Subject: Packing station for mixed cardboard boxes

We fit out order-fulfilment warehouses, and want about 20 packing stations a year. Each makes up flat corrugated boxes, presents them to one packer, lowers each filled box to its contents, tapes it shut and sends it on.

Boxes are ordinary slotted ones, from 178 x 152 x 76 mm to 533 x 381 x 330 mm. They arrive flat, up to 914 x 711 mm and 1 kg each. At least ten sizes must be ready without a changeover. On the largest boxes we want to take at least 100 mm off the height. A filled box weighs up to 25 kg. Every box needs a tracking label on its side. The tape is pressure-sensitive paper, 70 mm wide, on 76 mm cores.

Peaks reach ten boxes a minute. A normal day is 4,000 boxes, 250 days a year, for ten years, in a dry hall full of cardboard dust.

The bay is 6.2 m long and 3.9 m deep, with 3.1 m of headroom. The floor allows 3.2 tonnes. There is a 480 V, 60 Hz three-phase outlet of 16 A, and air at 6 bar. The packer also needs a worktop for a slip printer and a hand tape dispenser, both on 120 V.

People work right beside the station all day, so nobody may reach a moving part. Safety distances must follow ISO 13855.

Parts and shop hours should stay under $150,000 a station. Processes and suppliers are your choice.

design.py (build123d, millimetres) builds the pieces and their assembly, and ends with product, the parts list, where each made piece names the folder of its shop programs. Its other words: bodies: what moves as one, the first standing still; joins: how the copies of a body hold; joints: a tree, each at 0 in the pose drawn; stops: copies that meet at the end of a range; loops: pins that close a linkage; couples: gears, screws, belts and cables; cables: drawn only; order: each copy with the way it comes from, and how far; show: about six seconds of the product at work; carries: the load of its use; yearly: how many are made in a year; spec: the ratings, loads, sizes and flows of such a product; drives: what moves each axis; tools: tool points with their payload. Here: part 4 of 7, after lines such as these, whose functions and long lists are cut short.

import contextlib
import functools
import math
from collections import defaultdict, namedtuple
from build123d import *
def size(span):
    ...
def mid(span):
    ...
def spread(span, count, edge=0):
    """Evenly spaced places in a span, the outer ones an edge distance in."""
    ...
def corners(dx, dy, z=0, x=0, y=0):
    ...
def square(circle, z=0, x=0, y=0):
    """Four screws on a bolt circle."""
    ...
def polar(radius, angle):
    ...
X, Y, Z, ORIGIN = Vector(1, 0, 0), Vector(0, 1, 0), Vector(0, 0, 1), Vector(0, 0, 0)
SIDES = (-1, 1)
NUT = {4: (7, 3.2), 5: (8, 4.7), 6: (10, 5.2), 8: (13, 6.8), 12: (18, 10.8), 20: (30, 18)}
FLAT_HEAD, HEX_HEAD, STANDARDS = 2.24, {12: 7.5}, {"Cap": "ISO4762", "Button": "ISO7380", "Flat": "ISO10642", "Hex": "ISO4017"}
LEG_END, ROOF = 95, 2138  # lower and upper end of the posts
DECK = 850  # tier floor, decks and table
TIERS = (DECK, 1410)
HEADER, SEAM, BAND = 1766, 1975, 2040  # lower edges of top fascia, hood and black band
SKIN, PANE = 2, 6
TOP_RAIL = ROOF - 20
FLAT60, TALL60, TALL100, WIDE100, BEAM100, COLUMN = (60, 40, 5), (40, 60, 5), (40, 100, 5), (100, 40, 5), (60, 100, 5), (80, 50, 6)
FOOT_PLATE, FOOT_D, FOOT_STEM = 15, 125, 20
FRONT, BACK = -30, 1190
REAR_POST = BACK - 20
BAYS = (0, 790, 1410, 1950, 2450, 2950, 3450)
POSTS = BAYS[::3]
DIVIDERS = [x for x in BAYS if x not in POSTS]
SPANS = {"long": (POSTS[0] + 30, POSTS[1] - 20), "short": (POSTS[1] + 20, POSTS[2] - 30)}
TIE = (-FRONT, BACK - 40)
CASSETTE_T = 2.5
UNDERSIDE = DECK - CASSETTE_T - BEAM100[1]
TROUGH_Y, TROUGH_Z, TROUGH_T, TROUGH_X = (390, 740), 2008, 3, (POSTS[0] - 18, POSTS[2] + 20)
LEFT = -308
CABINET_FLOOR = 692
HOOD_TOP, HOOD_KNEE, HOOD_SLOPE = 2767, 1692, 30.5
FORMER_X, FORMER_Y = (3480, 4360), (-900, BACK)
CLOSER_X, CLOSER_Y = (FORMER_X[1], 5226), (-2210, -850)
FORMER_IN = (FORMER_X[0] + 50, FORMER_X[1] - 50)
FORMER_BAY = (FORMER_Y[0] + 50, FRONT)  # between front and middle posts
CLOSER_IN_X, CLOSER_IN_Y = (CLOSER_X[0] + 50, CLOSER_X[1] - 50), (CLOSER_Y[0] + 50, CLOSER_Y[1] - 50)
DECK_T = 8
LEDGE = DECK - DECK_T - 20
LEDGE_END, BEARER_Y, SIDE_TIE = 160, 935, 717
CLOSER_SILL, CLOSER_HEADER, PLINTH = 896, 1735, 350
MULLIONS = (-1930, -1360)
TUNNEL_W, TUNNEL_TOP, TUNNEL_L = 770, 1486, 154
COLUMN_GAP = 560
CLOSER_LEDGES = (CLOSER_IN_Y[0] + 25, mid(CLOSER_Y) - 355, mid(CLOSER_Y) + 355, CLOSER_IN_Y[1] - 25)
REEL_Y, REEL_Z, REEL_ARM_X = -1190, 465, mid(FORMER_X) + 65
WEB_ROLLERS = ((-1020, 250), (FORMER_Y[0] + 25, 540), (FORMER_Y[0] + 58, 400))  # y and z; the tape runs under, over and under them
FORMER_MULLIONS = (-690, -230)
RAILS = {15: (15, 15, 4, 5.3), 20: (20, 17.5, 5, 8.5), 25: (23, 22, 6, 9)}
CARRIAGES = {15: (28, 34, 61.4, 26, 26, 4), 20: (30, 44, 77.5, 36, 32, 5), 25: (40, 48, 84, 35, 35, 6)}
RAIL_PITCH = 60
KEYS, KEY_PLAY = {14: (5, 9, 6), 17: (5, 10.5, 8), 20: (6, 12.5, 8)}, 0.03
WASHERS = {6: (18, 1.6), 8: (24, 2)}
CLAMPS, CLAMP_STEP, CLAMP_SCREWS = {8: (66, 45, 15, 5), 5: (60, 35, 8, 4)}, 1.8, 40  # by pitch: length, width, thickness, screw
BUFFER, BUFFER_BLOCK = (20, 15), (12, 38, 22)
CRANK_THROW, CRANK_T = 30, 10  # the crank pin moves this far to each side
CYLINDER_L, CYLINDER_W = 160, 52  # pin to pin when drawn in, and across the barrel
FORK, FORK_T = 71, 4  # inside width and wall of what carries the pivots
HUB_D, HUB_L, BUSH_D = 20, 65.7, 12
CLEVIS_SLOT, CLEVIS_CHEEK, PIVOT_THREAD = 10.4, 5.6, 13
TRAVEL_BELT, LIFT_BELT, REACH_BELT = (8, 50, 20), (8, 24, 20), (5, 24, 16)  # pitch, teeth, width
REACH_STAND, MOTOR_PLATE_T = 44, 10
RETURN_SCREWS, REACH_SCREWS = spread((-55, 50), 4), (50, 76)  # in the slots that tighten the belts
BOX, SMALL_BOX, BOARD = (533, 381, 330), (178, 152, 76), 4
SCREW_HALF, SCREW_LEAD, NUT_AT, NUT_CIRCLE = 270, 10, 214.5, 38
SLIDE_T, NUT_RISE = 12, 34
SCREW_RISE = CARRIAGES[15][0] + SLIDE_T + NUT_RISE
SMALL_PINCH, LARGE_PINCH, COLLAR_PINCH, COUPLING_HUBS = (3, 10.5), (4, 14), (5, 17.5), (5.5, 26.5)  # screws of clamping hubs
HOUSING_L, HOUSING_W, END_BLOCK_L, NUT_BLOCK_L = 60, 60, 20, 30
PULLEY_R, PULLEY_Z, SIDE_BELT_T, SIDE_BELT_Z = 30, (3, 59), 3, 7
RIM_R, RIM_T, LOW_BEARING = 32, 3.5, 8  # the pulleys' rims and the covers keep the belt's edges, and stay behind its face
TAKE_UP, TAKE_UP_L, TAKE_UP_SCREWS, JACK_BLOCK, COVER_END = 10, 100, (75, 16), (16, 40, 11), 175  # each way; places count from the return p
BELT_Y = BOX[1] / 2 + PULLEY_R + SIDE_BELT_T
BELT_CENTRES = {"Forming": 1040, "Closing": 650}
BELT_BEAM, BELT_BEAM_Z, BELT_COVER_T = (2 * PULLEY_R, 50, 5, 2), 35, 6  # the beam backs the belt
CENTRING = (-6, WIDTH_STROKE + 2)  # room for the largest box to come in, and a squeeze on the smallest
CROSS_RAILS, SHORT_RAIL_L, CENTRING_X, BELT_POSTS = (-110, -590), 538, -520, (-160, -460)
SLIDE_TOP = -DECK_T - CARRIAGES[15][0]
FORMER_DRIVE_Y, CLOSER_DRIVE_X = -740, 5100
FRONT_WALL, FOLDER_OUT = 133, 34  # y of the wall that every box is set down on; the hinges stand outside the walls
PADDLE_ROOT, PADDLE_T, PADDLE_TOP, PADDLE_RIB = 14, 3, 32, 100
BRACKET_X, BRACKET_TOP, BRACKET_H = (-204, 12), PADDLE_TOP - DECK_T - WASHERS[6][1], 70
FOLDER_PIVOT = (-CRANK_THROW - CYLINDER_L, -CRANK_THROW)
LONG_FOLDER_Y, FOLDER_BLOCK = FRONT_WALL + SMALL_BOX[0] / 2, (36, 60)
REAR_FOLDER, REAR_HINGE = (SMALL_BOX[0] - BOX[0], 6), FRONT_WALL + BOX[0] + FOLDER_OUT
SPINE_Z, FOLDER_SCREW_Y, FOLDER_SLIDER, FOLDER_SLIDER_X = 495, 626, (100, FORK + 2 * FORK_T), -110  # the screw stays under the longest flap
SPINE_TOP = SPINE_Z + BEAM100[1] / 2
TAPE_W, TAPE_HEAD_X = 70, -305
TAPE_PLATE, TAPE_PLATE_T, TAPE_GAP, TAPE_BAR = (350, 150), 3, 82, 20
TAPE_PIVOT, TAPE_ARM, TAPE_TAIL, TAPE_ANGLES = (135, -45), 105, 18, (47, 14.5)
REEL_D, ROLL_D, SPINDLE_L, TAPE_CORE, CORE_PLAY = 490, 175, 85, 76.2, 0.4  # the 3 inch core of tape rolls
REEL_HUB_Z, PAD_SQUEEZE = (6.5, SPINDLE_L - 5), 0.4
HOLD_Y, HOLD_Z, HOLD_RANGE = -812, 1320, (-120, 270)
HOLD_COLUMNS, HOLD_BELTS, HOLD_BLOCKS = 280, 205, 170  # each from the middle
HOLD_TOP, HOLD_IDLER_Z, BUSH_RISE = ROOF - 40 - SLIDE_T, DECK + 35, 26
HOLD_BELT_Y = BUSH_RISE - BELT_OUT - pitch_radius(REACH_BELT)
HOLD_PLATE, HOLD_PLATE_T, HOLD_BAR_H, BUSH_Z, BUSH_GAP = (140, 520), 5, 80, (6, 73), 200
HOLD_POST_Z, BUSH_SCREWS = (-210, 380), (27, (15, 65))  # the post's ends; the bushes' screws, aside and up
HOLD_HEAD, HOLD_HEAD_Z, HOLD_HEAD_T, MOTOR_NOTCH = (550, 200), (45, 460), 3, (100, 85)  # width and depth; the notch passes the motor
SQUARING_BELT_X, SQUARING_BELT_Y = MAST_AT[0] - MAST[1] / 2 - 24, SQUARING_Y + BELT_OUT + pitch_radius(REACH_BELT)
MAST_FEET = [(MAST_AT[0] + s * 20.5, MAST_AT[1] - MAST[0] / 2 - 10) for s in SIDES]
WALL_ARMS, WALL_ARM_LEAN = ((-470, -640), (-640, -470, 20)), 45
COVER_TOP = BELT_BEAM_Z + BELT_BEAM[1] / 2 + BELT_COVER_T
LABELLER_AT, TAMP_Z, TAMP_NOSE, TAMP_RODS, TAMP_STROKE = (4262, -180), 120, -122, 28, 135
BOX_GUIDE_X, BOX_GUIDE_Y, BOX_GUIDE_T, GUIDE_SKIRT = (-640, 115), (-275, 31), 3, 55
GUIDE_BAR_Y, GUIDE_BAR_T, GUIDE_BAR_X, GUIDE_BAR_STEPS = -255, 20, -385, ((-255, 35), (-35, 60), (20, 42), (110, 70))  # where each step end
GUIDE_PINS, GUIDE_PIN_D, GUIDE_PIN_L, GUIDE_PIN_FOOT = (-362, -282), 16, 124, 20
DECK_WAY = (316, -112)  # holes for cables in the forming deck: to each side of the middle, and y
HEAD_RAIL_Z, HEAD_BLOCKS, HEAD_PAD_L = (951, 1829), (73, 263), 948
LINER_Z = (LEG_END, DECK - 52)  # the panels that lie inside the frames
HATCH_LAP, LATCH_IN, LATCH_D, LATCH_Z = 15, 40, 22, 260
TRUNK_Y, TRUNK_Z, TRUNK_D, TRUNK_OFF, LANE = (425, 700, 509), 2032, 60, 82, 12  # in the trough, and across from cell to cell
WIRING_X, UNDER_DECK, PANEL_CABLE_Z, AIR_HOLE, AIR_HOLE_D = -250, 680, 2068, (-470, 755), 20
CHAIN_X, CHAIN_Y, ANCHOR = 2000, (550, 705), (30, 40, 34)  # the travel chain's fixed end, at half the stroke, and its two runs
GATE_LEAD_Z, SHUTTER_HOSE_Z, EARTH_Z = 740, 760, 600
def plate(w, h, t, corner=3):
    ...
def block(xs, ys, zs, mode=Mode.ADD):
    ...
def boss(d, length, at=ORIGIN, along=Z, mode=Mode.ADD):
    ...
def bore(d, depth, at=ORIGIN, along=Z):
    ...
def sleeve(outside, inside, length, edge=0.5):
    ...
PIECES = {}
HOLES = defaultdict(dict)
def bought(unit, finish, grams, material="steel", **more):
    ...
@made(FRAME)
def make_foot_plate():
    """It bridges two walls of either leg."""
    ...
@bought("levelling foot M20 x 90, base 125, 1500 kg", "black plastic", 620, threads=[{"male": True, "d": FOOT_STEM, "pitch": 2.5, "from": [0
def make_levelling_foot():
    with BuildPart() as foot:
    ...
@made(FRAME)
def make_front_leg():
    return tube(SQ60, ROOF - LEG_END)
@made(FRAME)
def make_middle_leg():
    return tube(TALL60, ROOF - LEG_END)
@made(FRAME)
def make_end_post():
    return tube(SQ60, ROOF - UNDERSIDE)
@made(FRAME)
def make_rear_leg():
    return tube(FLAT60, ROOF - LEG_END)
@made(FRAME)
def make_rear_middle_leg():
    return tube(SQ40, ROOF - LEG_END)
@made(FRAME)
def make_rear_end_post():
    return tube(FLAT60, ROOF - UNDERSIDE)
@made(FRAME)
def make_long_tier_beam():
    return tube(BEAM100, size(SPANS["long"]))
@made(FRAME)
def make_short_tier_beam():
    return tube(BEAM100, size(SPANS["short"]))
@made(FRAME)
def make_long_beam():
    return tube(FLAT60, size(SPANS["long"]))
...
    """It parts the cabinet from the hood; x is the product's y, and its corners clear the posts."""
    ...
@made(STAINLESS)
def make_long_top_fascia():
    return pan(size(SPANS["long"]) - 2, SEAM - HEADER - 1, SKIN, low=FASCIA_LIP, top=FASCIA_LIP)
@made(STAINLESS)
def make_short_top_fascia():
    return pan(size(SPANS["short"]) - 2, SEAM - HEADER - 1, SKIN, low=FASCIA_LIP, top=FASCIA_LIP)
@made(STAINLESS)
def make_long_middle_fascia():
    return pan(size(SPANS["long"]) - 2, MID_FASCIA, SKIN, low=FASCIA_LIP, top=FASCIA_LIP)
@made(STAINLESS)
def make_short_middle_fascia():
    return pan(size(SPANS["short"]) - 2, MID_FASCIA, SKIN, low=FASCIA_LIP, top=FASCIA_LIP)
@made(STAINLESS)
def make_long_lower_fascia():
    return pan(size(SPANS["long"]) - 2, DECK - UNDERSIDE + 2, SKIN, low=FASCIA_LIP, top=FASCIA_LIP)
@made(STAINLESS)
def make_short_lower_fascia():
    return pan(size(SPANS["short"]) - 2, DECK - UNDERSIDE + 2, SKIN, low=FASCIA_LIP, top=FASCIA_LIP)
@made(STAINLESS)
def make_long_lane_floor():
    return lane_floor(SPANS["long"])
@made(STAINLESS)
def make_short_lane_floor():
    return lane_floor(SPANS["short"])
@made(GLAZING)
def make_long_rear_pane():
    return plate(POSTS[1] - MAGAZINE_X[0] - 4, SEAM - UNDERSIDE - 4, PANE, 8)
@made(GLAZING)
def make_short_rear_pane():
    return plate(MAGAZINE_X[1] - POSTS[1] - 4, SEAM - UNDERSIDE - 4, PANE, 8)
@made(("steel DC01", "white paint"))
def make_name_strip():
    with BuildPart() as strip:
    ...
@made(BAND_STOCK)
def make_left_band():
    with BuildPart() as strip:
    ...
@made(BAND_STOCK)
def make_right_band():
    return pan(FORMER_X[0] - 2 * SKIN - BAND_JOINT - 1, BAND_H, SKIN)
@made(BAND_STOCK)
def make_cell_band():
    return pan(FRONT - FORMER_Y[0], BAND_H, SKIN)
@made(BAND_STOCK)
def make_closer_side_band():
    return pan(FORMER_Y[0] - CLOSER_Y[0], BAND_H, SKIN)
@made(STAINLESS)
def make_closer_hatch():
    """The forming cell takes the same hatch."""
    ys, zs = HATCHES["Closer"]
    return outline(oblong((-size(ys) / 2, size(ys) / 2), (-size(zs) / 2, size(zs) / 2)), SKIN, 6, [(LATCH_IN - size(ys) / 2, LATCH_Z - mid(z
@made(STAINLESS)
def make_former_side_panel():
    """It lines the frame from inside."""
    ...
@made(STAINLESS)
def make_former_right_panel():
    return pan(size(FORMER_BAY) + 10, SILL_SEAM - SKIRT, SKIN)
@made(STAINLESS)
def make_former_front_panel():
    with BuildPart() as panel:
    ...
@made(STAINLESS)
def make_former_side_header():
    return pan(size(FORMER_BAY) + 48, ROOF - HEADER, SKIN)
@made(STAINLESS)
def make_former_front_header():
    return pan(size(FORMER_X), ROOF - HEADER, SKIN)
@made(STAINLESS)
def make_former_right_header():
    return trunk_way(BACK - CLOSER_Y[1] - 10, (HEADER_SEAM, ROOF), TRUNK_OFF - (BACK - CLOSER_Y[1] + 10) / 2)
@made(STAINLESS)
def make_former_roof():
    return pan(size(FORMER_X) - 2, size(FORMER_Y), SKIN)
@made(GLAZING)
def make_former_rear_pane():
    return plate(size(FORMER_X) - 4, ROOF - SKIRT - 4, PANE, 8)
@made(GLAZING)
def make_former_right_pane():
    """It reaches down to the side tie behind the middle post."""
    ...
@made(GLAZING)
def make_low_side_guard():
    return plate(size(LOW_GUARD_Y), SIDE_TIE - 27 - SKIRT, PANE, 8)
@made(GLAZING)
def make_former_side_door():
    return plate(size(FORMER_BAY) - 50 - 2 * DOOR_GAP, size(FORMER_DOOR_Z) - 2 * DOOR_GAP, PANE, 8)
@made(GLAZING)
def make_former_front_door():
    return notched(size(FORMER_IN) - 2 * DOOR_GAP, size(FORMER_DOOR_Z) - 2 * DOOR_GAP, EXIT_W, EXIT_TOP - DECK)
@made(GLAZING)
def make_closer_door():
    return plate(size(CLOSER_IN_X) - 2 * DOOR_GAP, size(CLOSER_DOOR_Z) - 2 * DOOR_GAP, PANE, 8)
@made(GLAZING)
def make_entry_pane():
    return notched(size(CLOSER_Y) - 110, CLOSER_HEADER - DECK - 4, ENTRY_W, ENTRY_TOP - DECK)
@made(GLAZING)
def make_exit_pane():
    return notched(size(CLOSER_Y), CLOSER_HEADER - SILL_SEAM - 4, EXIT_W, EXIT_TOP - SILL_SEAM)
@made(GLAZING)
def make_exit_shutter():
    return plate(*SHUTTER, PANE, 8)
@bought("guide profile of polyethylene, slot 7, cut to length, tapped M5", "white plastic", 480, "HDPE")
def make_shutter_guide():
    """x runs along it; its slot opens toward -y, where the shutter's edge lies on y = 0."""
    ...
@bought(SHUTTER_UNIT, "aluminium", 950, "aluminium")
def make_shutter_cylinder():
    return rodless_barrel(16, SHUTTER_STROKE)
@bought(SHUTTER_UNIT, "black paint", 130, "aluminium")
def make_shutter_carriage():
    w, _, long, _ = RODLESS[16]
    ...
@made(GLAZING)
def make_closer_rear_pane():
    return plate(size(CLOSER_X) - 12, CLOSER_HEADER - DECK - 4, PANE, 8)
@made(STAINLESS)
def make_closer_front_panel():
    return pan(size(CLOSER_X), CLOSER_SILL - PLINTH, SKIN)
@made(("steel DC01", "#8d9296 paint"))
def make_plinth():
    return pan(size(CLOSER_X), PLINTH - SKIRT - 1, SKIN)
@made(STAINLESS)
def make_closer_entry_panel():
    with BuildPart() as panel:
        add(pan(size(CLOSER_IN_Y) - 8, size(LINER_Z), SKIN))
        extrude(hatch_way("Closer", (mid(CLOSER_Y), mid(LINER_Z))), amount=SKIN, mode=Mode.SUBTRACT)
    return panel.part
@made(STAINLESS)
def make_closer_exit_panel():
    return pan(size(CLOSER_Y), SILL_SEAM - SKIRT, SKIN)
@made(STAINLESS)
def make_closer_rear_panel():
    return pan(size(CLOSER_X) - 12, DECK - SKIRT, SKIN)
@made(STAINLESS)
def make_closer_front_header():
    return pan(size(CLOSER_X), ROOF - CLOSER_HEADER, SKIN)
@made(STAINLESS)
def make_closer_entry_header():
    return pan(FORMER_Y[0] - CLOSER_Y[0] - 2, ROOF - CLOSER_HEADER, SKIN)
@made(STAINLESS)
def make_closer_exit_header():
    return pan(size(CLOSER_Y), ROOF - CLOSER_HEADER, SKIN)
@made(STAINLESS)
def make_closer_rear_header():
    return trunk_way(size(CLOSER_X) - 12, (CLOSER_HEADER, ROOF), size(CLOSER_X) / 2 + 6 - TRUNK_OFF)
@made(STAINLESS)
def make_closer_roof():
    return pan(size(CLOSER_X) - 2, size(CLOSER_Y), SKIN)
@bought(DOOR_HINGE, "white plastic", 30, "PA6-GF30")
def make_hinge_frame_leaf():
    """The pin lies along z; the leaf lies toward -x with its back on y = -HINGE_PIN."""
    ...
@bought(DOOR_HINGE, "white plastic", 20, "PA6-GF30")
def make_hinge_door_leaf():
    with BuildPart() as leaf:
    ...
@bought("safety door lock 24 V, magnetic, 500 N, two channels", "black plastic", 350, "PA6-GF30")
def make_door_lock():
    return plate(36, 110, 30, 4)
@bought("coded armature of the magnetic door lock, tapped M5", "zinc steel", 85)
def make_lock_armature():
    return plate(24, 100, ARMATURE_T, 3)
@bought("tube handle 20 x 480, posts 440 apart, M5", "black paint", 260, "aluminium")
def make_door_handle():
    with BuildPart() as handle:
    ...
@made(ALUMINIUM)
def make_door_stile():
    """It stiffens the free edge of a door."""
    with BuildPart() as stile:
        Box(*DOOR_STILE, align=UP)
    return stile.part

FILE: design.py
@bought("quarter-turn lock with square key, flange 36 x 70", "zinc steel", 70, "zinc")
def make_hatch_lock():
    with BuildPart() as lock:
        add(plate(36, 70, 4, 8))
        boss(28, 3, (0, 0, 4))
        boss(LATCH_D, 14, (0, 0, -14))
        bore(18, 6, (0, 0, 1))
        block((-4, 4), (-4, 4), (1, 6))
    return lock.part


@bought("cranked tongue of a quarter-turn lock", "zinc steel", 25)
def make_lock_tongue():
    """z runs inward from the lock's end; the tip bears behind the panel."""
    with BuildPart() as tongue:
        block((-9, 18), (-9, 9), (0, 3))
        block((15, 18), (-9, 9), (2 * SKIN - 14, 0))
        block((15, LATCH_IN - 5), (-9, 9), (2 * SKIN - 14, 2 * SKIN - 11))
    return tongue.part


@bought("ring cable lug 6 mm2 for M5, with toothed washer", "tin", 1.5, "copper")
def make_earth_lug():
    with BuildPart() as lug:
        add(sleeve(10, 5.3, 1, 0))
        block((4, 9), (-2.5, 2.5), (0, 1))
        boss(5, 9, (8, 0, 2.5), X)
    return lug.part


@bought("end bracket of the cable chain, with strain relief, tapped M5", "zinc steel", 120)
def make_chain_anchor():
    return plate(*ANCHOR)


# ================================================================ Putting it together
# Every screw on a moving body, and every shaft's end screw, is set with medium thread locker.

PLACES, BODIES = defaultdict(list), defaultdict(list)
ORDER, JOINS, JOINTS, STOPS, LOOPS, COUPLES, DRIVES, CABLES, SHOW = ([] for _ in range(9))


def place_of(copy):
    name, number = copy.rsplit("-", 1)
    return PLACES[name][int(number) - 1]


def several(copies):
    return [copies] if isinstance(copies, str) else list(copies)

class Mount:
    """A place on one body, in whose coordinates pieces, screws and joints are set."""

    def __init__(self, body, base=Location()):
        self.body, self.base = body, base

    def at(self, origin=ORIGIN, z=Z, x=None):
        """A further place; with z level, x is level too and y points up."""
        return Mount(self.body, self.base * Location(Plane(origin, x_dir=x or (X if abs(z.Z) > 0.999 else Z.cross(z)), z_dir=z)))

    def on(self, body):
        return Mount(body, self.base)

    def point(self, p):
        return (self.base * Pos(p)).position

    def way(self, v):
        return self.point(v) - self.base.position

    def step(self, copies, come):
        """The copies come from that far away, along one move or several; with no way given, they join the last step."""
        if come is None:
            ORDER[-1]["put"] += copies
        elif isinstance(come, str):
            ORDER.append({"put": copies, "in_place": come})
        elif isinstance(come, list):
            ORDER.append({"put": copies, "path": [self.way(move) for move in come]})
        else:
            ORDER.append({"put": copies, "from": self.way(come).normalized(), "travel": come.length})

    def put(self, name, at=ORIGIN, z=Z, x=None, come=0, **joins):
        """Sets a copy; it comes along its own z unless another way is given. joins: weld=, press=, clamp= and so on."""
        PLACES[name].append(self.at(at, z, x).base)
        copy = f"{name}-{len(PLACES[name])}"
        BODIES[self.body].append(copy)
        self.step([copy], z * 100 if isinstance(come, int) else come)
        JOINS.extend([copy, other, kind] for kind, others in joins.items() for other in several(others))
        return copy

    def holes(self, d, length, points, out, through, into, sink=0, flush=False):
        for tapped, copies in enumerate((through, into)):
            for copy in several(copies):
                local = Mount(self.body, place_of(copy).inverse() * self.base)
                way = local.way(-out)
                for head in map(local.point, points):
                    HOLES[copy.rsplit("-", 1)[0]][tuple(round(v, 2) for v in (*head, *way))] = (head, way, d, length, sink, tapped, flush)

    def screws(self, d, length, points, out, through, into=(), sink=0, head="Cap", nuts=None, room=2, aside=None):
        """A row of screws with their heads' seats at the points. sink: counterbore or access hole; nuts: the grip, if they take nuts."""
        name = f"{head} screw M{d}x{length}"
        PIECES[name] = {"bought": f"{STANDARDS[head]} M{d}x{length}", "finish": "stainless steel"}
        way = out * (length + sink + room)
        row = [self.put(name, p, out, come=None if k else [way, aside] if aside else way) for k, p in enumerate(points)]
        self.holes(d, length, points, out, through, into, sink, head == "Flat")
        if nuts:
            self.nuts(d, [Vector(p) - out * nuts for p in points], -out, length - nuts + room)
        return row

    def nuts(self, d, points, out, travel):
        PIECES[f"Nut M{d}"] = {"bought": f"ISO4032 M{d}", "finish": "stainless steel"}
        for k, p in enumerate(points):
            self.put(f"Nut M{d}", p, out, come=None if k else out * travel)

    def joint(self, name, kind, at, axis, span=None, **more):
        """A joint on this body; gives the same place on the body that it moves, which takes the joint's name."""
        JOINTS.append({"name": name, "type": kind, "on": self.body, "moves": name, "at": self.point(at), "axis": self.way(axis), **({"range": span} if span else {}), **more})
        return self.on(name)

    @contextlib.contextmanager
    def group(self, name, come):
        """What is set inside is built on a bench, and brought in as one."""
        first = len(ORDER)
        yield
        ORDER[first:] = [{"group": name, "steps": ORDER[first:]}]
        self.step(["@" + name], come)


def copies(name, shape):
    return [place * shape for place in PLACES[name]]


frame = Mount("frame")
BODIES["frame"] = []


def guide(mount, rail, number, length, every, into, riders, screw=16):
    """A rail along x on a face at z = 0, screwed at every so many holes, with carriages [(body, x)]; gives the carriages."""
    _, high, d, sink = RAILS[number]
    fixed = mount.put(rail, come=Z * 40)
    carriages = [mount.on(body).put(f"Carriage {number}", (x, 0, 0), come=None) for body, x in riders]
    count = int(length - 16) // RAIL_PITCH + 1
    holes = [RAIL_PITCH * (k - (count - 1) / 2) for k in range(count)]
    free = [x for x in holes if all(abs(x - at) > CARRIAGES[number][2] / 2 + d for _, at in riders)]
    free = sorted({*free[::every], free[-1]})
    mount.screws(d, screw, [(x, 0, high - sink) for x in free], Z, fixed, into, sink, room=20)
    return carriages


def saddle(carriages, body, carried, t, sink=0):
    """Screws a plate of thickness t onto carriages, with the heads sunk so far."""
    for carriage in carriages:
        high, _, _, along, across, d = CARRIAGES[int(carriage.split()[1].split("-")[0])]
        length = min(n for n in {4: (12, 16), 5: (16, 20), 6: (20, 25)}[d] if n >= t - sink + d)
        Mount(body, place_of(carriage)).screws(d, length, corners(along, across, high + t - sink), Z, carried, carriage, sink)


def buffers(mount, length, into, aside=0):
    """Beyond each end of a rail along x, a rubber buffer on a block looks at the carriage."""
    t, wide, high = BUFFER_BLOCK
    for s in SIDES:
        foot = mount.at((s * (length / 2 + 1 + BUFFER[1] + t / 2), aside, 0), Z, -X * s)
        with foot.group(f"buffer {len(PLACES['Buffer']) + 1}", Z * 25):
            holder = foot.put("Buffer block")
            foot.put("Buffer", (t / 2, 0, high / 2), X, come=X * 15)
        foot.holes(6, 10, [(t / 2, 0, high / 2)], X, (), holder)
        foot.screws(5, 30, [(0, e * (wide / 2 - 6), high) for e in SIDES], Z, holder, into)


def clamp_belt(mount, name, belt, into, come):
    """A toothed plate along x presses a belt's teeth into its grooves, with screws on both sides."""
    _, wide, t, d = CLAMPS[belt[0]]
    clamp = mount.put(name, come=come)
    length, sink = {4: (16, 0), 5: (20, 5)}[d]
    mount.screws(d, length, corners(CLAMP_SCREWS, wide / 2 + belt[2] / 2 - 1.5, t - sink), Z, clamp, into, sink)
    return clamp


def in_slots(mount, d, length, points, through, into):
    """Screws on large washers, from below z = 0, as where a piece slides in its slots to tighten a belt."""
    washer = max(d, min(WASHERS))
    for k, p in enumerate(points):
        mount.put(f"Washer {washer}", p, -Z, come=None if k else -Z * 5)
    mount.screws(d, length, [Vector(p) - Z * WASHERS[washer][1] for p in points], -Z, through, into)


def on_shaft(mount, hub, shaft, d, seat):
    """A keyed hub against the shaft's shoulder, held by an end screw."""
    copy, screw = mount.put(hub, (0, 0, seat[0]), come=Z * (size(seat) + 5)), KEYS[d][2]
    mount.put(f"Washer {screw}", (0, 0, seat[1]), come=Z * 5)
    mount.screws(screw, 25 if screw > 6 else 20, [(0, 0, seat[1] + WASHERS[screw][1])], Z, (), shaft)
    return copy


def belt_drive(mount, axis, belt, shaft_d, seat, flange_plate, circle, screw, joint=None):
    """Gear servo, plate and pulley about z, with the gearbox's flange on z = 0; gives the motor's two parts and the pulley."""
    name = axis.capitalize()
    rotor = mount.joint(f"{joint or axis} pulley", "hinge", ORIGIN, Z)
    motor = [mount.put(f"{name} motor", come=-Z * 60), rotor.put(f"{name} shaft", come=None)]
    mount.screws(screw, 20 if screw > 5 else 16, square(circle, 4), Z, flange_plate[0], motor[0], flange_plate[1] - 4)
    return motor, on_shaft(rotor, f"{name} pulley", motor[1], shaft_d, seat)


def idler(mount, axis, belt, d, length, into, name=None, come=Z * 8):
    """An idler about z whose wheel begins at z = 0."""
    core = mount.put("Reach idler core" if belt == REACH_BELT else "Lift idler core", come=come)
    wheel = mount.joint(f"{name or axis} idler", "hinge", ORIGIN, Z).put(f"{axis.capitalize()} idler", come=None)
    mount.screws(d, length, [(0, 0, belt[2] + 5)], Z, core, into)
    return wheel


def belt_axis(axis, motor, pulley, wheel, belt_copy, clamp, ratio, **rating):
    COUPLES.append({"follows": f"{axis} pulley", "drive": axis, "ratio": ratio, "between": [pulley, clamp], "belt": belt_copy})
    COUPLES.append({"follows": f"{axis} idler", "drive": f"{axis} pulley", "between": [wheel, pulley], "belt": belt_copy})
    DRIVES.append({"joint": axis, "by": motor, **rating})


def cranked(mount, name, span, turn, pin, pivot, parts, pinned=True, **rating):
    """A hinge along y, swung by a cylinder from pivot to pin (x, z); parts(leaf) sets what it carries, and gives its hub if it is pinned."""
    pin, pivot = (Vector(x, 0, z) for x, z in (pin, pivot))
    way = (pin - pivot).normalized()
    leaf = mount.joint(name, "hinge", ORIGIN, Y, span)
    barrel = mount.joint(f"{name} barrel", "hinge", pivot, Y, (-20, 20))
    out = round((pin - pivot).length - CYLINDER_L, 1)
    rod = barrel.joint(f"{name} rod", "slide", pin, way, (-out, 2 * CRANK_THROW - out))
    with mount.group(name, turn):
        hub = parts(leaf)
        for s in SIDES * pinned:
            leaf.put("Bush", Y * s * HUB_L / 2, Y * s, come=Y * s * 15, press=hub)
        cylinder = [barrel.put("Cylinder barrel", pivot, way, Y.cross(way), come=-way * 30), rod.put("Cylinder rod", pin, way, Y.cross(way), come=None)]
        rod.put("Clevis screw", pin + Y * (CLEVIS_SLOT / 2 + CLEVIS_CHEEK), Y, come=Y * 32)
        rod.nuts(8, [pin - Y * (CLEVIS_SLOT / 2 + CLEVIS_CHEEK)], -Y, 10)
    axles = [ORIGIN] * pinned + [pivot]
    for at in axles:
        mount.put("Pivot screw", at + Y * (FORK / 2 + FORK_T), Y, come=Y * 90)
    mount.nuts(8, [at - Y * (FORK / 2 + FORK_T) for at in axles], -Y, 11)
    LOOPS.append({"between": [rod.body, name], "at": mount.point(pin), "axis": mount.way(Y)})
    DRIVES.append({"joint": name, "by": cylinder, **rating})


def grommet(at, out, wall, name="Grommet", d=8):
    """Its hole is the clearance hole of a screw d."""
    frame.holes(d, 6, [at], out, wall, ())
    frame.put(name, at, out, come=out * 8, press=wall)


def earth(mount, on):
    lug = mount.put("Earth lug", come=Z * 10)
    mount.screws(5, 8, [(0, 0, 1)], Z, (), on, head="Button")
    return lug


def stand(name, x, y, foot=False, z=LEG_END, turn=X, **joins):
    """A post, with its foot plate if it is a leg."""
    post = frame.put(name, (x, y, z), **joins)
    if foot:
        frame.put("Foot plate", (x, y, z - FOOT_PLATE), x=turn, come=-Z * 50, weld=post)
        FEET.append((x, y, 0))
    return post


def rail(name, start, along, *ends, come=Z * 60, turn=None):
    """A welded tube. Tubes of one size are drilled in one jig, so each has the holes of all its places."""
    return frame.put(name, start, along, turn, come, weld=ends)


def tubes_since(count):
    return BODIES["frame"][count:]


FEET = []
BEAM_Z = [floor - CASSETTE_T - BEAM100[1] / 2 for floor in TIERS]

# Magazine: front and rear frame, ties, and the arms that carry the cassettes
fronts = [stand("Front leg", POSTS[0], 0, foot=True), stand("Middle leg", POSTS[1], 0, foot=True, turn=Y), stand("End post", POSTS[2], 0, z=UNDERSIDE)]
rears = [stand("Rear leg", POSTS[0], REAR_POST, foot=True), stand("Rear middle leg", POSTS[1], REAR_POST, foot=True), stand("Rear end post", POSTS[2], REAR_POST, z=UNDERSIDE)]
carriers, roof_rails = {x: (post, post) for x, post in zip(POSTS, fronts)}, []
guide_posts = dict(carriers)
for k, (span, (x0, x1)) in enumerate(SPANS.items()):
    beams = [rail(f"{span.title()} tier beam", (x0, 0, z), X, *fronts[k:k + 2]) for z in BEAM_Z]
    header = rail(f"{span.title()} beam", (x0, 0, HEADER + 22), X, *fronts[k:k + 2])
    rear_beam = rail(f"{span.title()} beam", (x0, REAR_POST, UNDERSIDE + 30), X, *rears[k:k + 2], turn=Z)
    roof_rails.append([rail(f"{span.title()} roof rail", (x0, y, TOP_RAIL), X, *posts[k:k + 2]) for y, posts in ((FRONT + 20, fronts), (REAR_POST, rears))])
    for x in DIVIDERS[2 * k:2 * k + 2]:
        carriers[x] = beams
        guide_posts[x] = (rail("Lower divider", (x, TIE[0] - 20, TIERS[0] - CASSETTE_T), Z, *beams, come=-Y * 80),
                          rail("Upper divider", (x, TIE[0] - 20, TIERS[1] - CASSETTE_T), Z, beams[1], header, come=-Y * 80))
        rail("Rear divider", (x, REAR_POST, UNDERSIDE + TALL60[1]), Z, rear_beam, roof_rails[k][1], come=Y * 60)
    for x, way, post in ((x0, X, fronts[k]), (x1, -X, fronts[k + 1]))[:2 - k]:
        frame.put("Gusset", (x, 3 * way.X, UNDERSIDE), way.cross(Z), come=-Y * 60, weld=(post, beams[0]))
roof_ties = []
for x, front, rear in zip(POSTS, fronts, rears):
    rail("Magazine tie", (x, TIE[0], UNDERSIDE + 20), Y, front, rear)
    roof_ties.append(rail("Magazine tie", (x, TIE[0], TOP_RAIL), Y, front, rear))
troughs = [frame.put("Cable trough", (x, mid(TROUGH_Y), TROUGH_Z), come=-Z * 30, weld=held) for x, held in zip(spread(TROUGH_X, 2, size(TROUGH_X) / 4), (roof_ties[:1], roof_ties[1:]))]
JOINS.append([*troughs, "weld"])
tier_arms = [rail("Tier arm", (x, TIE[0], floor - CASSETTE_T - 20), Y, carriers[x][k]) for k, floor in enumerate(TIERS) for x in BAYS]

# Cabinet and hood
uprights = []
for k, (y, leg) in enumerate(((FRONT + 20, fronts[0]), (REAR_POST, rears[0]))):
    corner = stand("Cabinet post", LEFT + 20, y, z=CABINET_FLOOR)
    for z in (CABINET_FLOOR + 20, TOP_RAIL):
        rail("Cabinet stub", (LEFT + 40, y, z), X, corner, leg)
    knee = stand("Hood post", HOOD_KNEE - 30, y, z=ROOF, weld=roof_rails[0][k])
    rail("Long roof rail", (LEFT + 40, y, HOOD_TOP - 20), X, corner, knee)
    rail("Hood rafter", (HOOD_KNEE, y, HOOD_TOP), X.rotate(Axis.Y, HOOD_SLOPE), knee, roof_rails[1][k])
    uprights.append((corner, knee))
for z in (CABINET_FLOOR + 20, SEAM, HOOD_TOP - 20):
    rail("Cabinet rail", (LEFT + 20, FRONT + 40, z), Y, uprights[0][0], uprights[1][0])
rail("Cabinet rail", (HOOD_KNEE - 20, FRONT + 40, HOOD_TOP - 20), Y, uprights[0][1], uprights[1][1])
magazine = tubes_since(0)

# Forming cell
count, (x0, x1), y0 = len(BODIES["frame"]), FORMER_X, FORMER_Y[0]
with frame.group("forming frame", X * 300):
    left = [stand("Former front post", x0 + 25, y0 + 25, foot=True), stand("Corner upright", x0 + 25, FRONT + 25, foot=True), stand("Rear leg", x0 + 30, REAR_POST, foot=True)]
    right = [stand("Corner upright", x1 - 25, y0 + 25), stand("Corner upright", x1 - 25, FRONT + 25, foot=True), stand("Rear leg", x1 - 30, REAR_POST, foot=True)]
    rail("Former sill", (FORMER_IN[0], y0 + 25, LEG_END + 25), X, left[0], right[0])
    former_sill = rail("Former sill", (FORMER_IN[0], y0 + 25, DECK - DECK_T - 25), X, left[0], right[0])
    rail("Former sill", (FORMER_IN[0], FRONT + 25, LEG_END + 25), X, left[1], right[1])
    for z in (HEADER + 25, ROOF - 25):
        rail("Former sill", (FORMER_IN[0], y0 + 25, z), X, left[0], right[0])
    for z in (UNDERSIDE + 30, TOP_RAIL):
        rail("Former rear rail", (x0 + 60, REAR_POST, z), X, left[2], right[2])
    ties = []
    for posts, x, way in ((left, x0, 1), (right, x1, -1)):
        low_sill, sill = (rail("Former side sill", (x + 25 * way, FORMER_BAY[0], z), Y, *posts[:2]) for z in (LEG_END + 25, DECK - 25))
        for y in FORMER_MULLIONS * (way > 0):
            rail("Mullion", (x + 25, y, LEG_END + 50), Z, low_sill, sill, come=-X * 80)
        for z in (HEADER + 20, TOP_RAIL):
            rail("Former side rail", (x + 20 * way, FORMER_BAY[0], z), Y, *posts[:2])
        ties.append(rail("Former side tie", (x + 25 * way, FRONT + 50, SIDE_TIE), Y, *posts[1:]))
        rail("Former side tie", (x + 25 * way, FRONT + 50, ROOF - 25), Y, *posts[1:])
        rail("Former ledge", (x + 70 * way, FORMER_BAY[0], LEDGE), Y, sill, former_sill)
    rail("Deck bearer", (x0, BEARER_Y, SIDE_TIE + 25 + TALL100[1] / 2), X, *ties)
    cross = rail("Former sill", (FORMER_IN[0], FRONT + 25, SPINE_Z), X, left[1], right[1]), rail("Former rear rail", (x0 + 60, REAR_POST, SPINE_Z), X, left[2], right[2])
    spine = rail("Folder spine", (mid(FORMER_X), FRONT + 50, SPINE_Z), Y, *cross)
    stile = rail("Stile", (x0 + 25, FRONT - 25, DECK), Z, left[1], come=-X * 80)
    rail("Stile", (x1 - 25, FORMER_BAY[0] + 25, DECK), Z, right[0], come=X * 80)
    hanger = rail("Reel hanger", (REEL_ARM_X, y0 + 25, REEL_Z - 20), Z, former_sill, come=-Y * 60)
    reel_arm = rail("Reel hanger", (REEL_ARM_X, y0 + 5, REEL_Z), -Y, hanger)
    roller_hanger = rail("Roller hanger", (REEL_ARM_X, WEB_ROLLERS[0][0], REEL_Z - 20), -Z, reel_arm, come=-Z * 30)
former, former_left, former_right, reel_hanger = tubes_since(count), left, right, hanger

# Closing cell, with the portal of its head in the rear wall
count, (x0, x1), (y0, y1) = len(BODIES["frame"]), CLOSER_X, CLOSER_Y
uprights = (("Closer front post", y0 + 25), ("Corner upright", y1 - 25))
with frame.group("closing frame", X * 300):
    left = [stand(name, x0 + 25, y, foot=True) for name, y in uprights]
    right = [stand(name, x1 - 25, y, foot=True) for name, y in uprights]
    for z in (LEG_END + 25, CLOSER_SILL - 25):
        rail("Closer cross sill", (CLOSER_IN_X[0], y0 + 25, z), X, left[0], right[0])
    for z in (CLOSER_HEADER + 20, TOP_RAIL):
        rail("Closer cross rail", (CLOSER_IN_X[0], y0 + 20, z), X, left[0], right[0])
    portal = [rail("Closer cross sill", (CLOSER_IN_X[0], y1 - 25, z), X, left[1], right[1]) for z in (LEG_END + 25, ROOF - 25)]
    columns = [rail("Portal column", (mid(CLOSER_X) + s * COLUMN_GAP / 2, y1 - 25, LEG_END + 50), Z, *portal, come=Y * 80) for s in SIDES]
    column_pads = [frame.put("Column pad", (mid(CLOSER_X) + s * COLUMN_GAP / 2, CLOSER_IN_Y[1], mid(HEAD_RAIL_Z)), -Y, Z, weld=column) for s, column in zip(SIDES, columns)]
    entry = [rail("Closer side sill", (x0 + 25, CLOSER_IN_Y[0], z), Y, *left) for z in (LEG_END + 25, DECK - 25)]
    exit_sill = [rail("Closer side sill", (x1 - 25, CLOSER_IN_Y[0], z), Y, *right) for z in (LEG_END + 25, DECK - 25)][1]
    for posts, x in ((left, x0 + 20), (right, x1 - 20)):
        rail("Closer side rail", (x, CLOSER_IN_Y[0], TOP_RAIL), Y, *posts)
    lintel = rail("Closer side rail", (x0 + 20, CLOSER_IN_Y[0], TUNNEL_TOP - 20), Y, *left)
    for y in MULLIONS:
        rail("Mullion", (x0 + 25, y, LEG_END + 50), Z, *entry, come=-X * 80)
    for y in CLOSER_LEDGES:
        rail("Closer cross rail", (CLOSER_IN_X[0], y, LEDGE), X, entry[1], exit_sill)
closer, closer_left, closer_right = tubes_since(count), left, right

for k, place in enumerate(FEET):
    with frame.group(f"foot {k + 1}", -Z * 80):
        frame.put("Levelling foot", place)
        frame.nuts(FOOT_STEM, [Vector(place) + Z * (LEG_END - FOOT_PLATE - NUT[FOOT_STEM][1])], Z, 90)
frame.screws(12, 140, [(POSTS[2] - 30, -3, z) for z in (1260, 1900)], -X, (fronts[2], former_left[1]), head="Hex", nuts=110)
frame.screws(12, 140, [(POSTS[2] - 30, REAR_POST, z) for z in (1130, 1650)], -X, (rears[2], former_left[2]), head="Hex", nuts=120)
frame.screws(12, 140, [(FORMER_IN[1], FORMER_Y[0] + 25, z) for z in (250, 560, 1880, 1960)], -X, (former_right[0], closer_left[1]), head="Hex", nuts=100)


liner = frame.put("Closer entry panel", (CLOSER_IN_X[0] + SKIN, mid(CLOSER_Y), mid(LINER_Z)), -X, come=X * 100)
frame.screws(5, 8, [(CLOSER_IN_X[0] + SKIN, y, z) for y in MULLIONS for z in (200, 740)], X, liner, closer, head="Button")
side_panel = frame.put("Former side panel", (FORMER_IN[0] + SKIN, mid(FORMER_BAY), mid(LINER_Z)), -X, come=X * 100)
frame.screws(5, 8, [(FORMER_IN[0] + SKIN, y, z) for y in FORMER_MULLIONS for z in (200, 740)], X, side_panel, former, head="Button")


anchor = frame.at((CHAIN_X + ANCHOR[0] / 2, CHAIN_Y[0], TROUGH_Z + TROUGH_T))
anchor.screws(5, 12, [(0, s * 12, -TROUGH_T) for s in SIDES], -Z, troughs[1], anchor.put("Chain anchor", come=Z * 10), head="Button")

# Grommets, where the guards' cables leave their posts
WAY_OUT = {}
for post, z, outward, wall in ((fronts[0], TRUNK_Z + 40, Y, 30), (fronts[2], TRUNK_Z + 40, Y, 30), (former_left[0], UNDER_DECK, X, 25), (former_right[0], UNDER_DECK, Y, 25),
                               (closer_left[0], UNDER_DECK, X, 25), (closer_left[1], UNDER_DECK, X, 25), (closer_right[0], UNDER_DECK, -X, 25), (closer_right[1], UNDER_DECK, -Y, 25)):
    centre = Vector(place_of(post).position.X, place_of(post).position.Y, z)
    grommet(centre + outward * wall, outward, post, "Wide grommet", 18)
    WAY_OUT[post] = centre, centre + outward * 70

# Each welded frame has an earth screw of its own, on a spot left bare of paint
earths = [earth(frame.at((LEFT + 20, 900, CABINET_FLOOR + 40), Z, -Y), magazine), earth(frame.at((FORMER_IN[0], FRONT + 25, EARTH_Z), X, Z), former_left[1]),
          earth(frame.at((CLOSER_IN_X[0], CLOSER_Y[0] + 25, EARTH_Z), X, Z), closer_left[0])]


def bearing(fixed, turning, at, z, seat=(), number=6001):
    """A ball bearing goes in along z, pressed if its seat is named; gives its inner ring."""
    fixed.put(f"Outer ring {number}", at, z, come=-z * 15, press=seat)
    return turning.put(f"Inner ring {number}", at, z, come=None)


def clamped(mount, name, shaft, pinch, hubs, come):
    """A slit hub is slid onto its shaft with its screws loose."""
    d, x = pinch
    with mount.group(f"{name} {len(PLACES[name]) + 1} with screws", come):
        hub = mount.put(name, clamp=shaft)
        mount.screws(d, {3: 8, 4: 12, 5: 16}[d], [(x, d, z) for z in hubs], Y, (), hub, room=10)
    return hub


def end_blocks(mount, rotor, names, half, shaft):
    """Two blocks with their bearings, slid onto the journals of a shaft along x; their feet look up."""
    blocks = []
    for s, name in zip(SIDES, names):
        with mount.group(f"{rotor.body} bearing {s}", X * s * 40):
            blocks.append(mount.put(name, X * s * half, X * s))
            JOINS.append([bearing(mount, rotor, X * s * half, X * s), shaft, "press"])
    return blocks


def opposed_screw(mount, axis, slides, rated, speed, places=(-NUT_AT, NUT_AT), name="Opposed screw", half=SCREW_HALF, socket=Y):
    """A servo and a ball screw along x; with two slides, it is right and left hand and moves them toward each other. Gives housings and nut blocks."""
    rotor = mount.joint(f"{axis} screw", "hinge", ORIGIN, X)
    with mount.group(f"{axis} screw", -Z * 60):
        screw = rotor.put(name, z=X)
        outward = [math.copysign(1, x) for x in places]
        seats = [mount.on(body).at(X * (x - s * NUT_BLOCK_L / 2), X * s, Y * s) for s, x, body in zip(outward, places, slides)]
        nuts = [seat.put("Ball nut", come=None) for seat in seats]
        holders = [seat.put("Nut block", come=Z * 120) for seat in seats]
        for seat, nut, holder in zip(seats, nuts, holders):
            seat.screws(5, 20, square(NUT_CIRCLE, -10), -Z, nut, holder)
        housings = end_blocks(mount, rotor, ("End block", "Motor housing"), half, screw)
        coupling = clamped(rotor.at(X * (half + 17), X, -Y), "Coupling", screw, SMALL_PINCH, COUPLING_HUBS, Z * 50)
        face = mount.at(X * (half + HOUSING_L), -X, socket)
        motor = [face.put("Setting motor", come=-Z * 30), face.on(rotor.body).put("Setting shaft", come=None, clamp=coupling)]
        face.screws(5, 16, square(70, -7), -Z, motor[0], housings[1])
    COUPLES.append({"follows": rotor.body, "drive": slides[0], "ratio": -360 / SCREW_LEAD, "between": [screw, nuts[0]], "unit": True})
    for twin, nut in zip(slides[1:], nuts[1:]):
        COUPLES.append({"follows": twin, "drive": rotor.body, "ratio": -SCREW_LEAD / 360, "between": [nut, screw], "unit": True})
    DRIVES.append({"joint": slides[0], "by": motor, "rated": rated, "peak": 2 * rated, "speed": speed})
    return housings, holders


def hold_screw(mount, housings, base, t, sink=0, head="Cap", half=SCREW_HALF):
    """Screws through a base of thickness t into the feet of both housings."""
    for housing, x in zip(housings, (-half - END_BLOCK_L / 2, half + HOUSING_L / 2)):
        mount.screws(6, 20 if t < 12 else 25, [(x, s * 16, SCREW_RISE + t) for s in SIDES], Z, base, housing, sink, head)


def hold_nuts(holders, slides, plates):
    for holder, body, carried in zip(holders, slides, plates):
        Mount(body, place_of(holder)).screws(5, 65, [(s * 24, -22, NUT_BLOCK_L / 2) for s in SIDES], -Y, holder, carried)


def box_guide(mount):
    """The guide with its bar, pins and sensors; gives the guide."""
    with mount.group("box guide", Z * 30):
        sheet = mount.put("Box guide")
        bar = mount.put("Guide bar", (0, GUIDE_BAR_Y + GUIDE_BAR_T / 2, BOX_GUIDE_T), -Y, come=Z * 20)
        mount.screws(6, 20, [(x - 45, GUIDE_BAR_Y, 0) for x, _ in GUIDE_BAR_STEPS[1::2]], -Z, sheet, bar)
        for x in GUIDE_PINS:
            foot = mount.at((x, GUIDE_BAR_Y, BOX_GUIDE_T + GUIDE_BAR_STEPS[0][1]))
            pin = foot.put("Guide pin", come=Z * 20)
            mount.screws(6, 55, [(x, GUIDE_BAR_Y, 0)], -Z, (sheet, bar), pin)
            eye = foot.at((0, GUIDE_PIN_D / 2, GUIDE_PIN_FOOT + 28), Y, Z)
            eye.screws(4, 30, [(e * 16, 0, 20) for e in SIDES], Z, eye.put("Fill sensor", come=Z * 10), pin)
    return sheet


def side_belts(mount, cell, deck_copy, **first):
    """Two belts on slides that hang under the deck."""
    axis = f"{cell.lower()} centring"
    slides = [mount.joint(name, "slide", (CROSS_RAILS[0], s * BELT_Y, SLIDE_TOP), -Y * s, CENTRING, **first) for s, name in zip(SIDES, (axis, f"{axis} twin"))]
    bodies = [slide.body for slide in slides]
    riders = [guide(mount.at((x, 0, -DECK_T), -Z, Y), "Short rail", 15, SHORT_RAIL_L, 2, deck_copy, [(body, s * BELT_Y) for s, body in zip(SIDES, bodies)]) for x in CROSS_RAILS]
    plates, drives = [], []
    for k, (s, slide) in enumerate(zip(SIDES, slides)):
        output = slide.at((0, s * BELT_Y, SLIDE_TOP - SLIDE_T))
        rotor = output.joint(f"{cell.lower()} belt {k + 1}", "hinge", ORIGIN, Z * s)
        with slide.group(rotor.body, -Z * 120):
            plates.append(output.put("Belt slide"))
            drives.append((rotor, [output.put("Belt motor", x=Y * -s, come=-Z * 120), rotor.put("Belt shaft", come=None)]))
            output.screws(6, 20, square(85, SLIDE_T), Z, plates[-1], drives[-1][1][0])
        saddle([pair[k] for pair in riders], slide.body, plates[-1], SLIDE_T)
    for s, slide, carrier, (rotor, motor) in zip(SIDES, slides, plates, drives):
        side, name, centres = slide.at(Y * s * BELT_Y), rotor.body, BELT_CENTRES[cell]
        pulley = on_shaft(rotor, "Drive pulley", motor[1], 20, BELT_SEAT)
        posts = [side.put("Belt post", (x, 0, SLIDE_TOP), come=Z * 60) for x in BELT_POSTS]
        top, end = BELT_BEAM_Z + BELT_BEAM[1] / 2, side.at((-centres, 0, PULLEY_Z[0]))
        take_up, jack_x = side.at((-centres, 0, top)), TAKE_UP_L + TAKE_UP + 5 + JACK_BLOCK[0] / 2
        with side.group(f"{name} beam", Z * 60):
            beam = side.put(f"{cell} belt beam", (-35, 0, BELT_BEAM_Z), -X)
            jack = take_up.put("Jack block", X * jack_x, come=Z * 20)
            take_up.screws(5, 16, [(jack_x, e * 12, JACK_BLOCK[2]) for e in SIDES], Z, jack, beam, head="Flat")
            take_up.screws(5, 50, [(TAKE_UP_L + 50, 0, 5)], X, (), jack, head="Button")
        side.screws(8, 60, [(x, 0, top - BELT_BEAM[1] + BELT_BEAM[2]) for x in BELT_POSTS], Z, beam, carrier, sink=BELT_BEAM[1] - BELT_BEAM[2])
        wheel = end.joint(f"{name} return", "hinge", ORIGIN, Z * s)
        with side.group(f"{name} take-up", Z * 70):
            slide_plate = take_up.put("Take up plate")
            stud = end.put("Pulley stud", Z * size(PULLEY_Z), -Z, come=-Z * 10, weld=slide_plate)
            with end.group(wheel.body, -Z * 60):
                idle = wheel.put("Return pulley")
                bearing(wheel, end, Z * LOW_BEARING, Z, idle)
                end.put("Spacer", Z * (LOW_BEARING + 8), come=Z * 45)
                bearing(wheel, end, Z * size(PULLEY_Z), -Z, idle)
            in_slots(end.at(Z * (size(PULLEY_Z) - STUD_L)), 6, 20, [ORIGIN], (), stud)
        in_slots(take_up.at(Z * BELT_COVER_T, -Z), 6, 20, [(TAKE_UP_SCREWS[0], e * TAKE_UP_SCREWS[1], 0) for e in SIDES], (), beam)
        cover = side.put(f"{cell} belt cover", Z * top)
        row = spread((COVER_END + 50 - centres, -46), 3)
        if (cell, s) == ("Closing", -1):
            side.screws(5, 20, [(x, 0, COVER_TOP + BOX_GUIDE_T) for x in row], Z, (box_guide(side.at(Z * COVER_TOP)), cover), beam, head="Button")
        else:
            side.screws(5, 12, [(x, 0, COVER_TOP) for x in row], Z, cover, beam, head="Button")
        belt = side.put(f"{cell} belt", Z * SIDE_BELT_Z, x=-X, come="wound")
        COUPLES.append({"follows": wheel.body, "drive": name, "between": [idle, pulley], "belt": belt})
        DRIVES.append({"joint": name, "by": motor, "rated": 10, "peak": 15, "speed": 1600})
    return bodies, plates


def centring(mount, deck_copy, slides, plates):
    screw = mount.at((CENTRING_X, 0, -DECK_T - SCREW_RISE), Z, Y)
    housings, holders = opposed_screw(screw, slides[0], slides, 350, 200)
    hold_screw(screw, housings, deck_copy, DECK_T, head="Flat")
    hold_nuts(holders, slides, plates)


def crank_and_paddle(leaf, kind):
    hub = leaf.put("Hub", -Y * HUB_L / 2, Y)
    crank = leaf.put("Folder crank", Y * CRANK_T / 2, -Y, X, come=Y * 50, weld=hub)
    leaf.put(f"{kind} paddle", Z * (PADDLE_TOP - PADDLE_T), weld=crank)
    return hub


def folder(base, k, kind, bracket_on):
    """A bottom folder; x runs inward from its hinge. bracket_on(bracket) screws its bracket to what carries it."""
    way_out = [X * 45, -Z * 170] if k != 2 else Z * 100
    bracket_on(base.put("Folder bracket", come=way_out))

    cranked(base, f"bottom folder {k}", (0, 90), way_out if k != 2 else X * 260, (CRANK_THROW, -CRANK_THROW), FOLDER_PIVOT, lambda leaf: crank_and_paddle(leaf, kind), rated=22, peak=31, speed=430)


def tape_head(mount, name, come):
    """The head's own spring and link hold its two arms out."""
    head = mount.put("Tape head", come=come)
    for k, s in enumerate(SIDES):
        x, z = polar(1, TAPE_ANGLES[0])
        along = Vector(-s * x, 0, z)
        pivot = mount.at((s * TAPE_PIVOT[0], 0, TAPE_PIVOT[1]), along.cross(Y * -s), along)
        arm = pivot.joint(f"{name} arm {k + 1}", "hinge", ORIGIN, Y, (0, TAPE_ANGLES[0] - TAPE_ANGLES[1]))
        JOINTS[-1]["holds_by"] = [arm.put("Tape arm", come=None), head]
    return head


def reel(mount, on, depth, flange_name, roll, keeper):
    spindle = mount.put("Reel spindle", come=Z * 20)
    mount.screws(8, 60 if depth > 10 else 25, [(0, 0, -depth)], -Z, on, spindle)
    with mount.group(f"{roll} hub", Z * 90):
        hub = mount.put("Reel hub", Z * REEL_HUB_Z[0])
        if flange_name:
            mount.screws(4, 12, square(56, 3.5), -Z, mount.put(flange_name, Z * 3.5, come=-Z * 20), hub)
    mount.put(roll, (0, -CORE_PLAY / 2, 10), come="threaded", rests=hub)
    mount.put("Reel brake", Z * REEL_HUB_Z[1], come=Z * 20)
    mount.holes(8, 20, [Z * (SPINDLE_L + 4)], Z, mount.put(keeper, Z * SPINDLE_L, x=Y, come=Z * 20), spindle)
    mount.put("Reel knob", Z * (SPINDLE_L + 4), come=Z * 25)


def wall_arm(base, name, cover, beam):
    """A folder that stands on a side belt; x points up and z toward the box. Raised, it holds a tall box's wall and top flap upright under the shoe."""
    stand = base.at((BRACKET_X[0], 0, BRACKET_TOP - FORK_T - 8), X, Y)
    foot = stand.put("Reach stand", come=Z * 20)
    stand.screws(5, 65, [(s * size(REACH_SCREWS) / 2, 0, REACH_STAND) for s in SIDES], Z, (foot, cover), beam)
    base.screws(5, 16, [(BRACKET_X[0] + up, 0, BRACKET_TOP) for up in (12, 32)], Z, base.put("Folder bracket", come=X * 60), foot)
    cranked(base, name, (-WALL_ARM_LEAN, 90 - WALL_ARM_LEAN), X * 260, polar(CRANK_THROW * math.sqrt(2), -45 - WALL_ARM_LEAN), FOLDER_PIVOT,
            lambda leaf: crank_and_paddle(leaf.at(ORIGIN, Z.rotate(Axis.Y, WALL_ARM_LEAN), X.rotate(Axis.Y, WALL_ARM_LEAN)), "Long"), rated=22, peak=31, speed=430)


def install(name, mount, on):
    """An electrical unit on its two lugs."""
    mount.screws(5, 12, [(0, s * (DEVICES[name][1] / 2 + 9), 3) for s in SIDES], Z, mount.put(name, come=Z * 15), on, head="Button")


# The rear short folder stands on a slide, which is set to the box's length
track = frame.at((mid(FORMER_X), FOLDER_SCREW_Y, SPINE_TOP), Z, -Y)
at = FOLDER_SCREW_Y - REAR_HINGE + FOLDER_SLIDER_X
rear = track.joint("rear folder", "slide", X * at, -X, REAR_FOLDER)
riders = guide(track, "Short rail", 15, SHORT_RAIL_L, 2, spine, [(rear.body, at + 20)])
carrier = rear.put("Folder slider", (at, 0, CARRIAGES[15][0]), come=Z * 20)
saddle(riders, rear.body, carrier, SLIDE_T)
screw = track.at(Z * SCREW_RISE, -Z, -X)
housings, holders = opposed_screw(screw, rear.body, [rear.body], 350, 300, [25 - at], "Folder screw")

hold_screw(screw, housings, spine, BEAM100[2], BEAM100[1] - BEAM100[2])
hold_nuts(holders, [rear.body], [carrier])


def on_cheeks(bracket):
    for s in SIDES:
        face = rear.at((at, s * FOLDER_SLIDER[1] / 2, CARRIAGES[15][0]), Y * s)
        cheek = face.put("Folder cheek", come=Z * 20)
        face.screws(5, 16, [(x, SLIDE_T / 2, FORK_T) for x in (-38, 0, 38)], Z, cheek, carrier)
        face.screws(5, 8, corners(76, 30, FORK_T, 0, DECK - PADDLE_TOP - 18 - SPINE_TOP - CARRIAGES[15][0]), Z, cheek, bracket, head="Button")


folder(frame.on(rear.body).at((mid(FORMER_X), REAR_HINGE, DECK - PADDLE_TOP), Z, -Y), 2, "Short", on_cheeks)

# Forming cell: the deck is fitted out on trestles, with side belts and tape head
forming = frame.at((mid(FORMER_X), FORMER_DRIVE_Y, DECK), Z, -Y)
gate = frame.at((mid(FORMER_X), HOLD_Y, 0))
with frame.group("forming deck", [Z * 380, -Y * 2000]):
    forming_deck = forming.put("Forming deck", -Z * DECK_T)
    hold_idlers = []
    for k, s in enumerate(SIDES):
        x = s * (HOLD_BELTS + REACH_BELT[2] + 4)
        with gate.group(f"hold-down idler {k + 1}", Z * 30):
            post = gate.put("Idler post", (x + s * 20, HOLD_BELT_Y, DECK))
            hold_idlers.append(idler(gate.at((x, HOLD_BELT_Y, HOLD_IDLER_Z), -X * s), "reach", REACH_BELT, 6, 55, post, f"hold-down {k + 1}"))
        gate.screws(5, 16, [(x + s * 20, HOLD_BELT_Y + dy, DECK - DECK_T) for dy in (-12, 12)], -Z, forming_deck, post)
    gate_posts = []
    for at, turn in (((SQUARING_BELT_X + 20, SQUARING_BELT_Y), X), *((at, Y) for at in MAST_FEET)):
        foot = frame.at((*at, DECK), Z, turn)
        gate_posts.append(foot.put("Idler post", come=Z * 20))
        foot.screws(5, 16, [(0, dy, -DECK_T) for dy in (-12, 12)], -Z, forming_deck, gate_posts[-1], head="Flat")
    slides = side_belts(forming, "Forming", forming_deck, after={"bottom folder 1": 90})
    lower_head = forming.at(X * TAPE_HEAD_X)
    lower_head.screws(5, 16, [(s * (TAPE_PLATE[0] - TAPE_BAR) / 2, 0, 0) for s in SIDES], Z, forming_deck, tape_head(lower_head, "lower tape", -Z * 90), head="Flat")
    for s in SIDES:
        frame.put("Trunk grommet", (mid(FORMER_X) + s * DECK_WAY[0], DECK_WAY[1], DECK), come=Z * 10, press=forming_deck)
    install("Valve island", frame.at((mid(FORMER_X) + 220, -15, DECK - DECK_T), -Z, Y), forming_deck)
    install("Junction box", frame.at((mid(FORMER_X) - 220, -15, DECK - DECK_T), -Z, Y), forming_deck)
frame.screws(5, 20, [(mid(FORMER_X) + s * 370, y, DECK) for s in SIDES for y in (-700, LEDGE_END - 40, BEARER_Y)], Z, forming_deck, former, head="Button")
centring(forming, forming_deck, *slides)
for k, (s, body) in enumerate(zip(SIDES, slides[0])):
    base = frame.on(body).at((mid(FORMER_X) + s * (BOX[1] / 2 + FOLDER_OUT), LONG_FOLDER_Y, DECK - PADDLE_TOP), Z, -X * s)
    hanger = base.put("Folder block", (-7, 0, BRACKET_TOP), come=-Z * 30)
    folder(base, k + 3, "Long", lambda bracket: base.screws(5, 30, corners(16, 44, BRACKET_TOP - FORK_T, -7), -Z, (bracket, hanger), f"Forming belt beam-{k + 1}"))
base = frame.at((mid(FORMER_X), FRONT_WALL - FOLDER_OUT, DECK - PADDLE_TOP), Z, Y)
seats = corners(60, 36, BRACKET_TOP, FOLDER_SLIDER_X)
for k, seat in enumerate(seats):
    base.put("Washer 6", seat, come=None if k else -Z * 200)
folder(base, 1, "Short", lambda bracket: base.screws(5, 12, [Vector(seat) - Z * FORK_T for seat in seats], -Z, bracket, forming_deck, head="Button"))
# Wall arms
WALL_ARM_NAMES = []
for k, (s, body) in enumerate(zip(SIDES, slides[0])):
    for y in WALL_ARMS[k]:
        WALL_ARM_NAMES.append(f"wall arm {len(WALL_ARM_NAMES) + 1}")
        base = frame.on(body).at((mid(FORMER_X) + s * BELT_Y, y, DECK + COVER_TOP - BRACKET_X[0]), -X * s, Z)
        wall_arm(base, WALL_ARM_NAMES[-1], f"Forming belt cover-{k + 1}", f"Forming belt beam-{k + 1}")

# The labeller tamps its label on while the box stands at the gate
station = frame.at((*LABELLER_AT, DECK))
tamp = station.joint("tamp", "slide", (TAMP_NOSE, 0, TAMP_Z), -X, (0, TAMP_STROKE))
labeller = [station.put("Labeller", come=Z * 20), tamp.put("Tamp pad", come=None)]
station.screws(6, 20, [(-12, -110 + s * 40, 13) for s in SIDES], Z, labeller[0], forming_deck)
DRIVES.append({"joint": tamp.body, "by": labeller, "rated": 120, "peak": 120, "speed": 500})

# Hold-down: a head on two columns, hung on two belts from one shaft
hold = gate.at(Z * HOLD_Z).joint("hold-down", "slide", X * HOLD_COLUMNS, Z, HOLD_RANGE)
shaft_line = gate.at((0, HOLD_BELT_Y, HOLD_TOP - SCREW_RISE))
rotor = shaft_line.joint("hold-down pulley", "hinge", ORIGIN, X)
hold_columns = [gate.put("Hold column", (s * HOLD_COLUMNS, 0, DECK)) for s in SIDES]
gate.screws(8, 25, [(s * HOLD_COLUMNS, 0, DECK - DECK_T) for s in SIDES], -Z, forming_deck, hold_columns)
bushes = []
for s, column in zip(SIDES, hold_columns):
    collar = lambda z: clamped(gate.at((s * HOLD_COLUMNS, 0, HOLD_Z + z), Z, X * s), "Stop collar", column, COLLAR_PINCH, [7.5], Z * 1150)
    lower = collar(HOLD_RANGE[0] + BUSH_Z[0] - 15)
    pair = [hold.put("Ball bush", (s * HOLD_COLUMNS, 0, BUSH_Z[0] + z), come=Z * 800) for z in (0, BUSH_GAP)]
    for at, bush, stop in zip(HOLD_RANGE, pair, (lower, collar(HOLD_RANGE[1] + BUSH_GAP + BUSH_Z[1]))):
        STOPS.append({"joint": hold.body, "at": at, "between": [bush, stop]})
    bushes += pair
bridge = gate.put("Hold bridge", Z * HOLD_TOP, come=-X * 900)
gate.screws(5, 20, corners(size(FORMER_X) - 40, 40, HOLD_TOP), -Z, bridge, former)
gate.screws(8, 25, [(s * HOLD_COLUMNS, 0, HOLD_TOP + SLIDE_T) for s in SIDES], Z, bridge, hold_columns)
with gate.group("hold-down drive", [-Z * 20, Y * 200]):
    shaft = rotor.put("Cross shaft", z=X)
    hold_motor = [shaft_line.put("Hold motor", z=X, x=Y, come=X * 280), rotor.put("Hollow shaft", z=X, x=Y, come=None, clamp=shaft)]
    rotor.at(ORIGIN, X, Y).screws(LARGE_PINCH[0], 12, [(LARGE_PINCH[1], LARGE_PINCH[0], 42)], Y, (), hold_motor[1], room=10)
    blocks = end_blocks(shaft_line, rotor, ("End block", "End block"), HOLD_BLOCKS, shaft)
    pulleys = [clamped(rotor.at(X * s * HOLD_BELTS, X * s), "Hold pulley", shaft, SMALL_PINCH, [-6.5], Z * 40) for s in SIDES]
shaft_line.screws(6, 25, [(x, s * 16, SCREW_RISE + SLIDE_T) for x in (-HOLD_BLOCKS - END_BLOCK_L / 2, 0, HOLD_BLOCKS + END_BLOCK_L / 2) for s in SIDES], Z, bridge, [*blocks, hold_motor[0]])
bar = hold.put("Hold bar", (0, BUSH_RISE, 0), Y, come=Y * 30)
back, (aside, heights) = BUSH_RISE + SLIDE_T, BUSH_SCREWS
brace = hold.put("Hold head", (0, back, mid(HOLD_HEAD_Z)), Y, come=Y * 30)
head_seat = lambda x, z: (x, BUSH_RISE + SLIDE_T + HOLD_HEAD_T * (abs(x) < HOLD_HEAD[0] / 2 and z > HOLD_HEAD_Z[0]), z)
hold.screws(6, 25, [head_seat(s * HOLD_COLUMNS + e * aside, z + up) for s in SIDES for e in SIDES for z in heights for up in (0, BUSH_GAP)], Y, (brace, bar), bushes)
for s, pulley, wheel in zip(SIDES, pulleys, hold_idlers):
    belt = shaft_line.put("Hold belt", X * s * HOLD_BELTS, X * s, -Z, come="threaded")
    jaw = hold.at((s * (HOLD_BELTS + 2 + REACH_BELT[2] / 2), BUSH_RISE, HOLD_BAR_H / 2), -Y, -Z * s)
    clamp = clamp_belt(jaw, "Reach clamp", REACH_BELT, bar, [Z * 3, -Y * 40])
    COUPLES.append({"follows": f"hold-down {1 + (s > 0)} idler", "drive": rotor.body, "between": [wheel, pulley], "belt": belt})
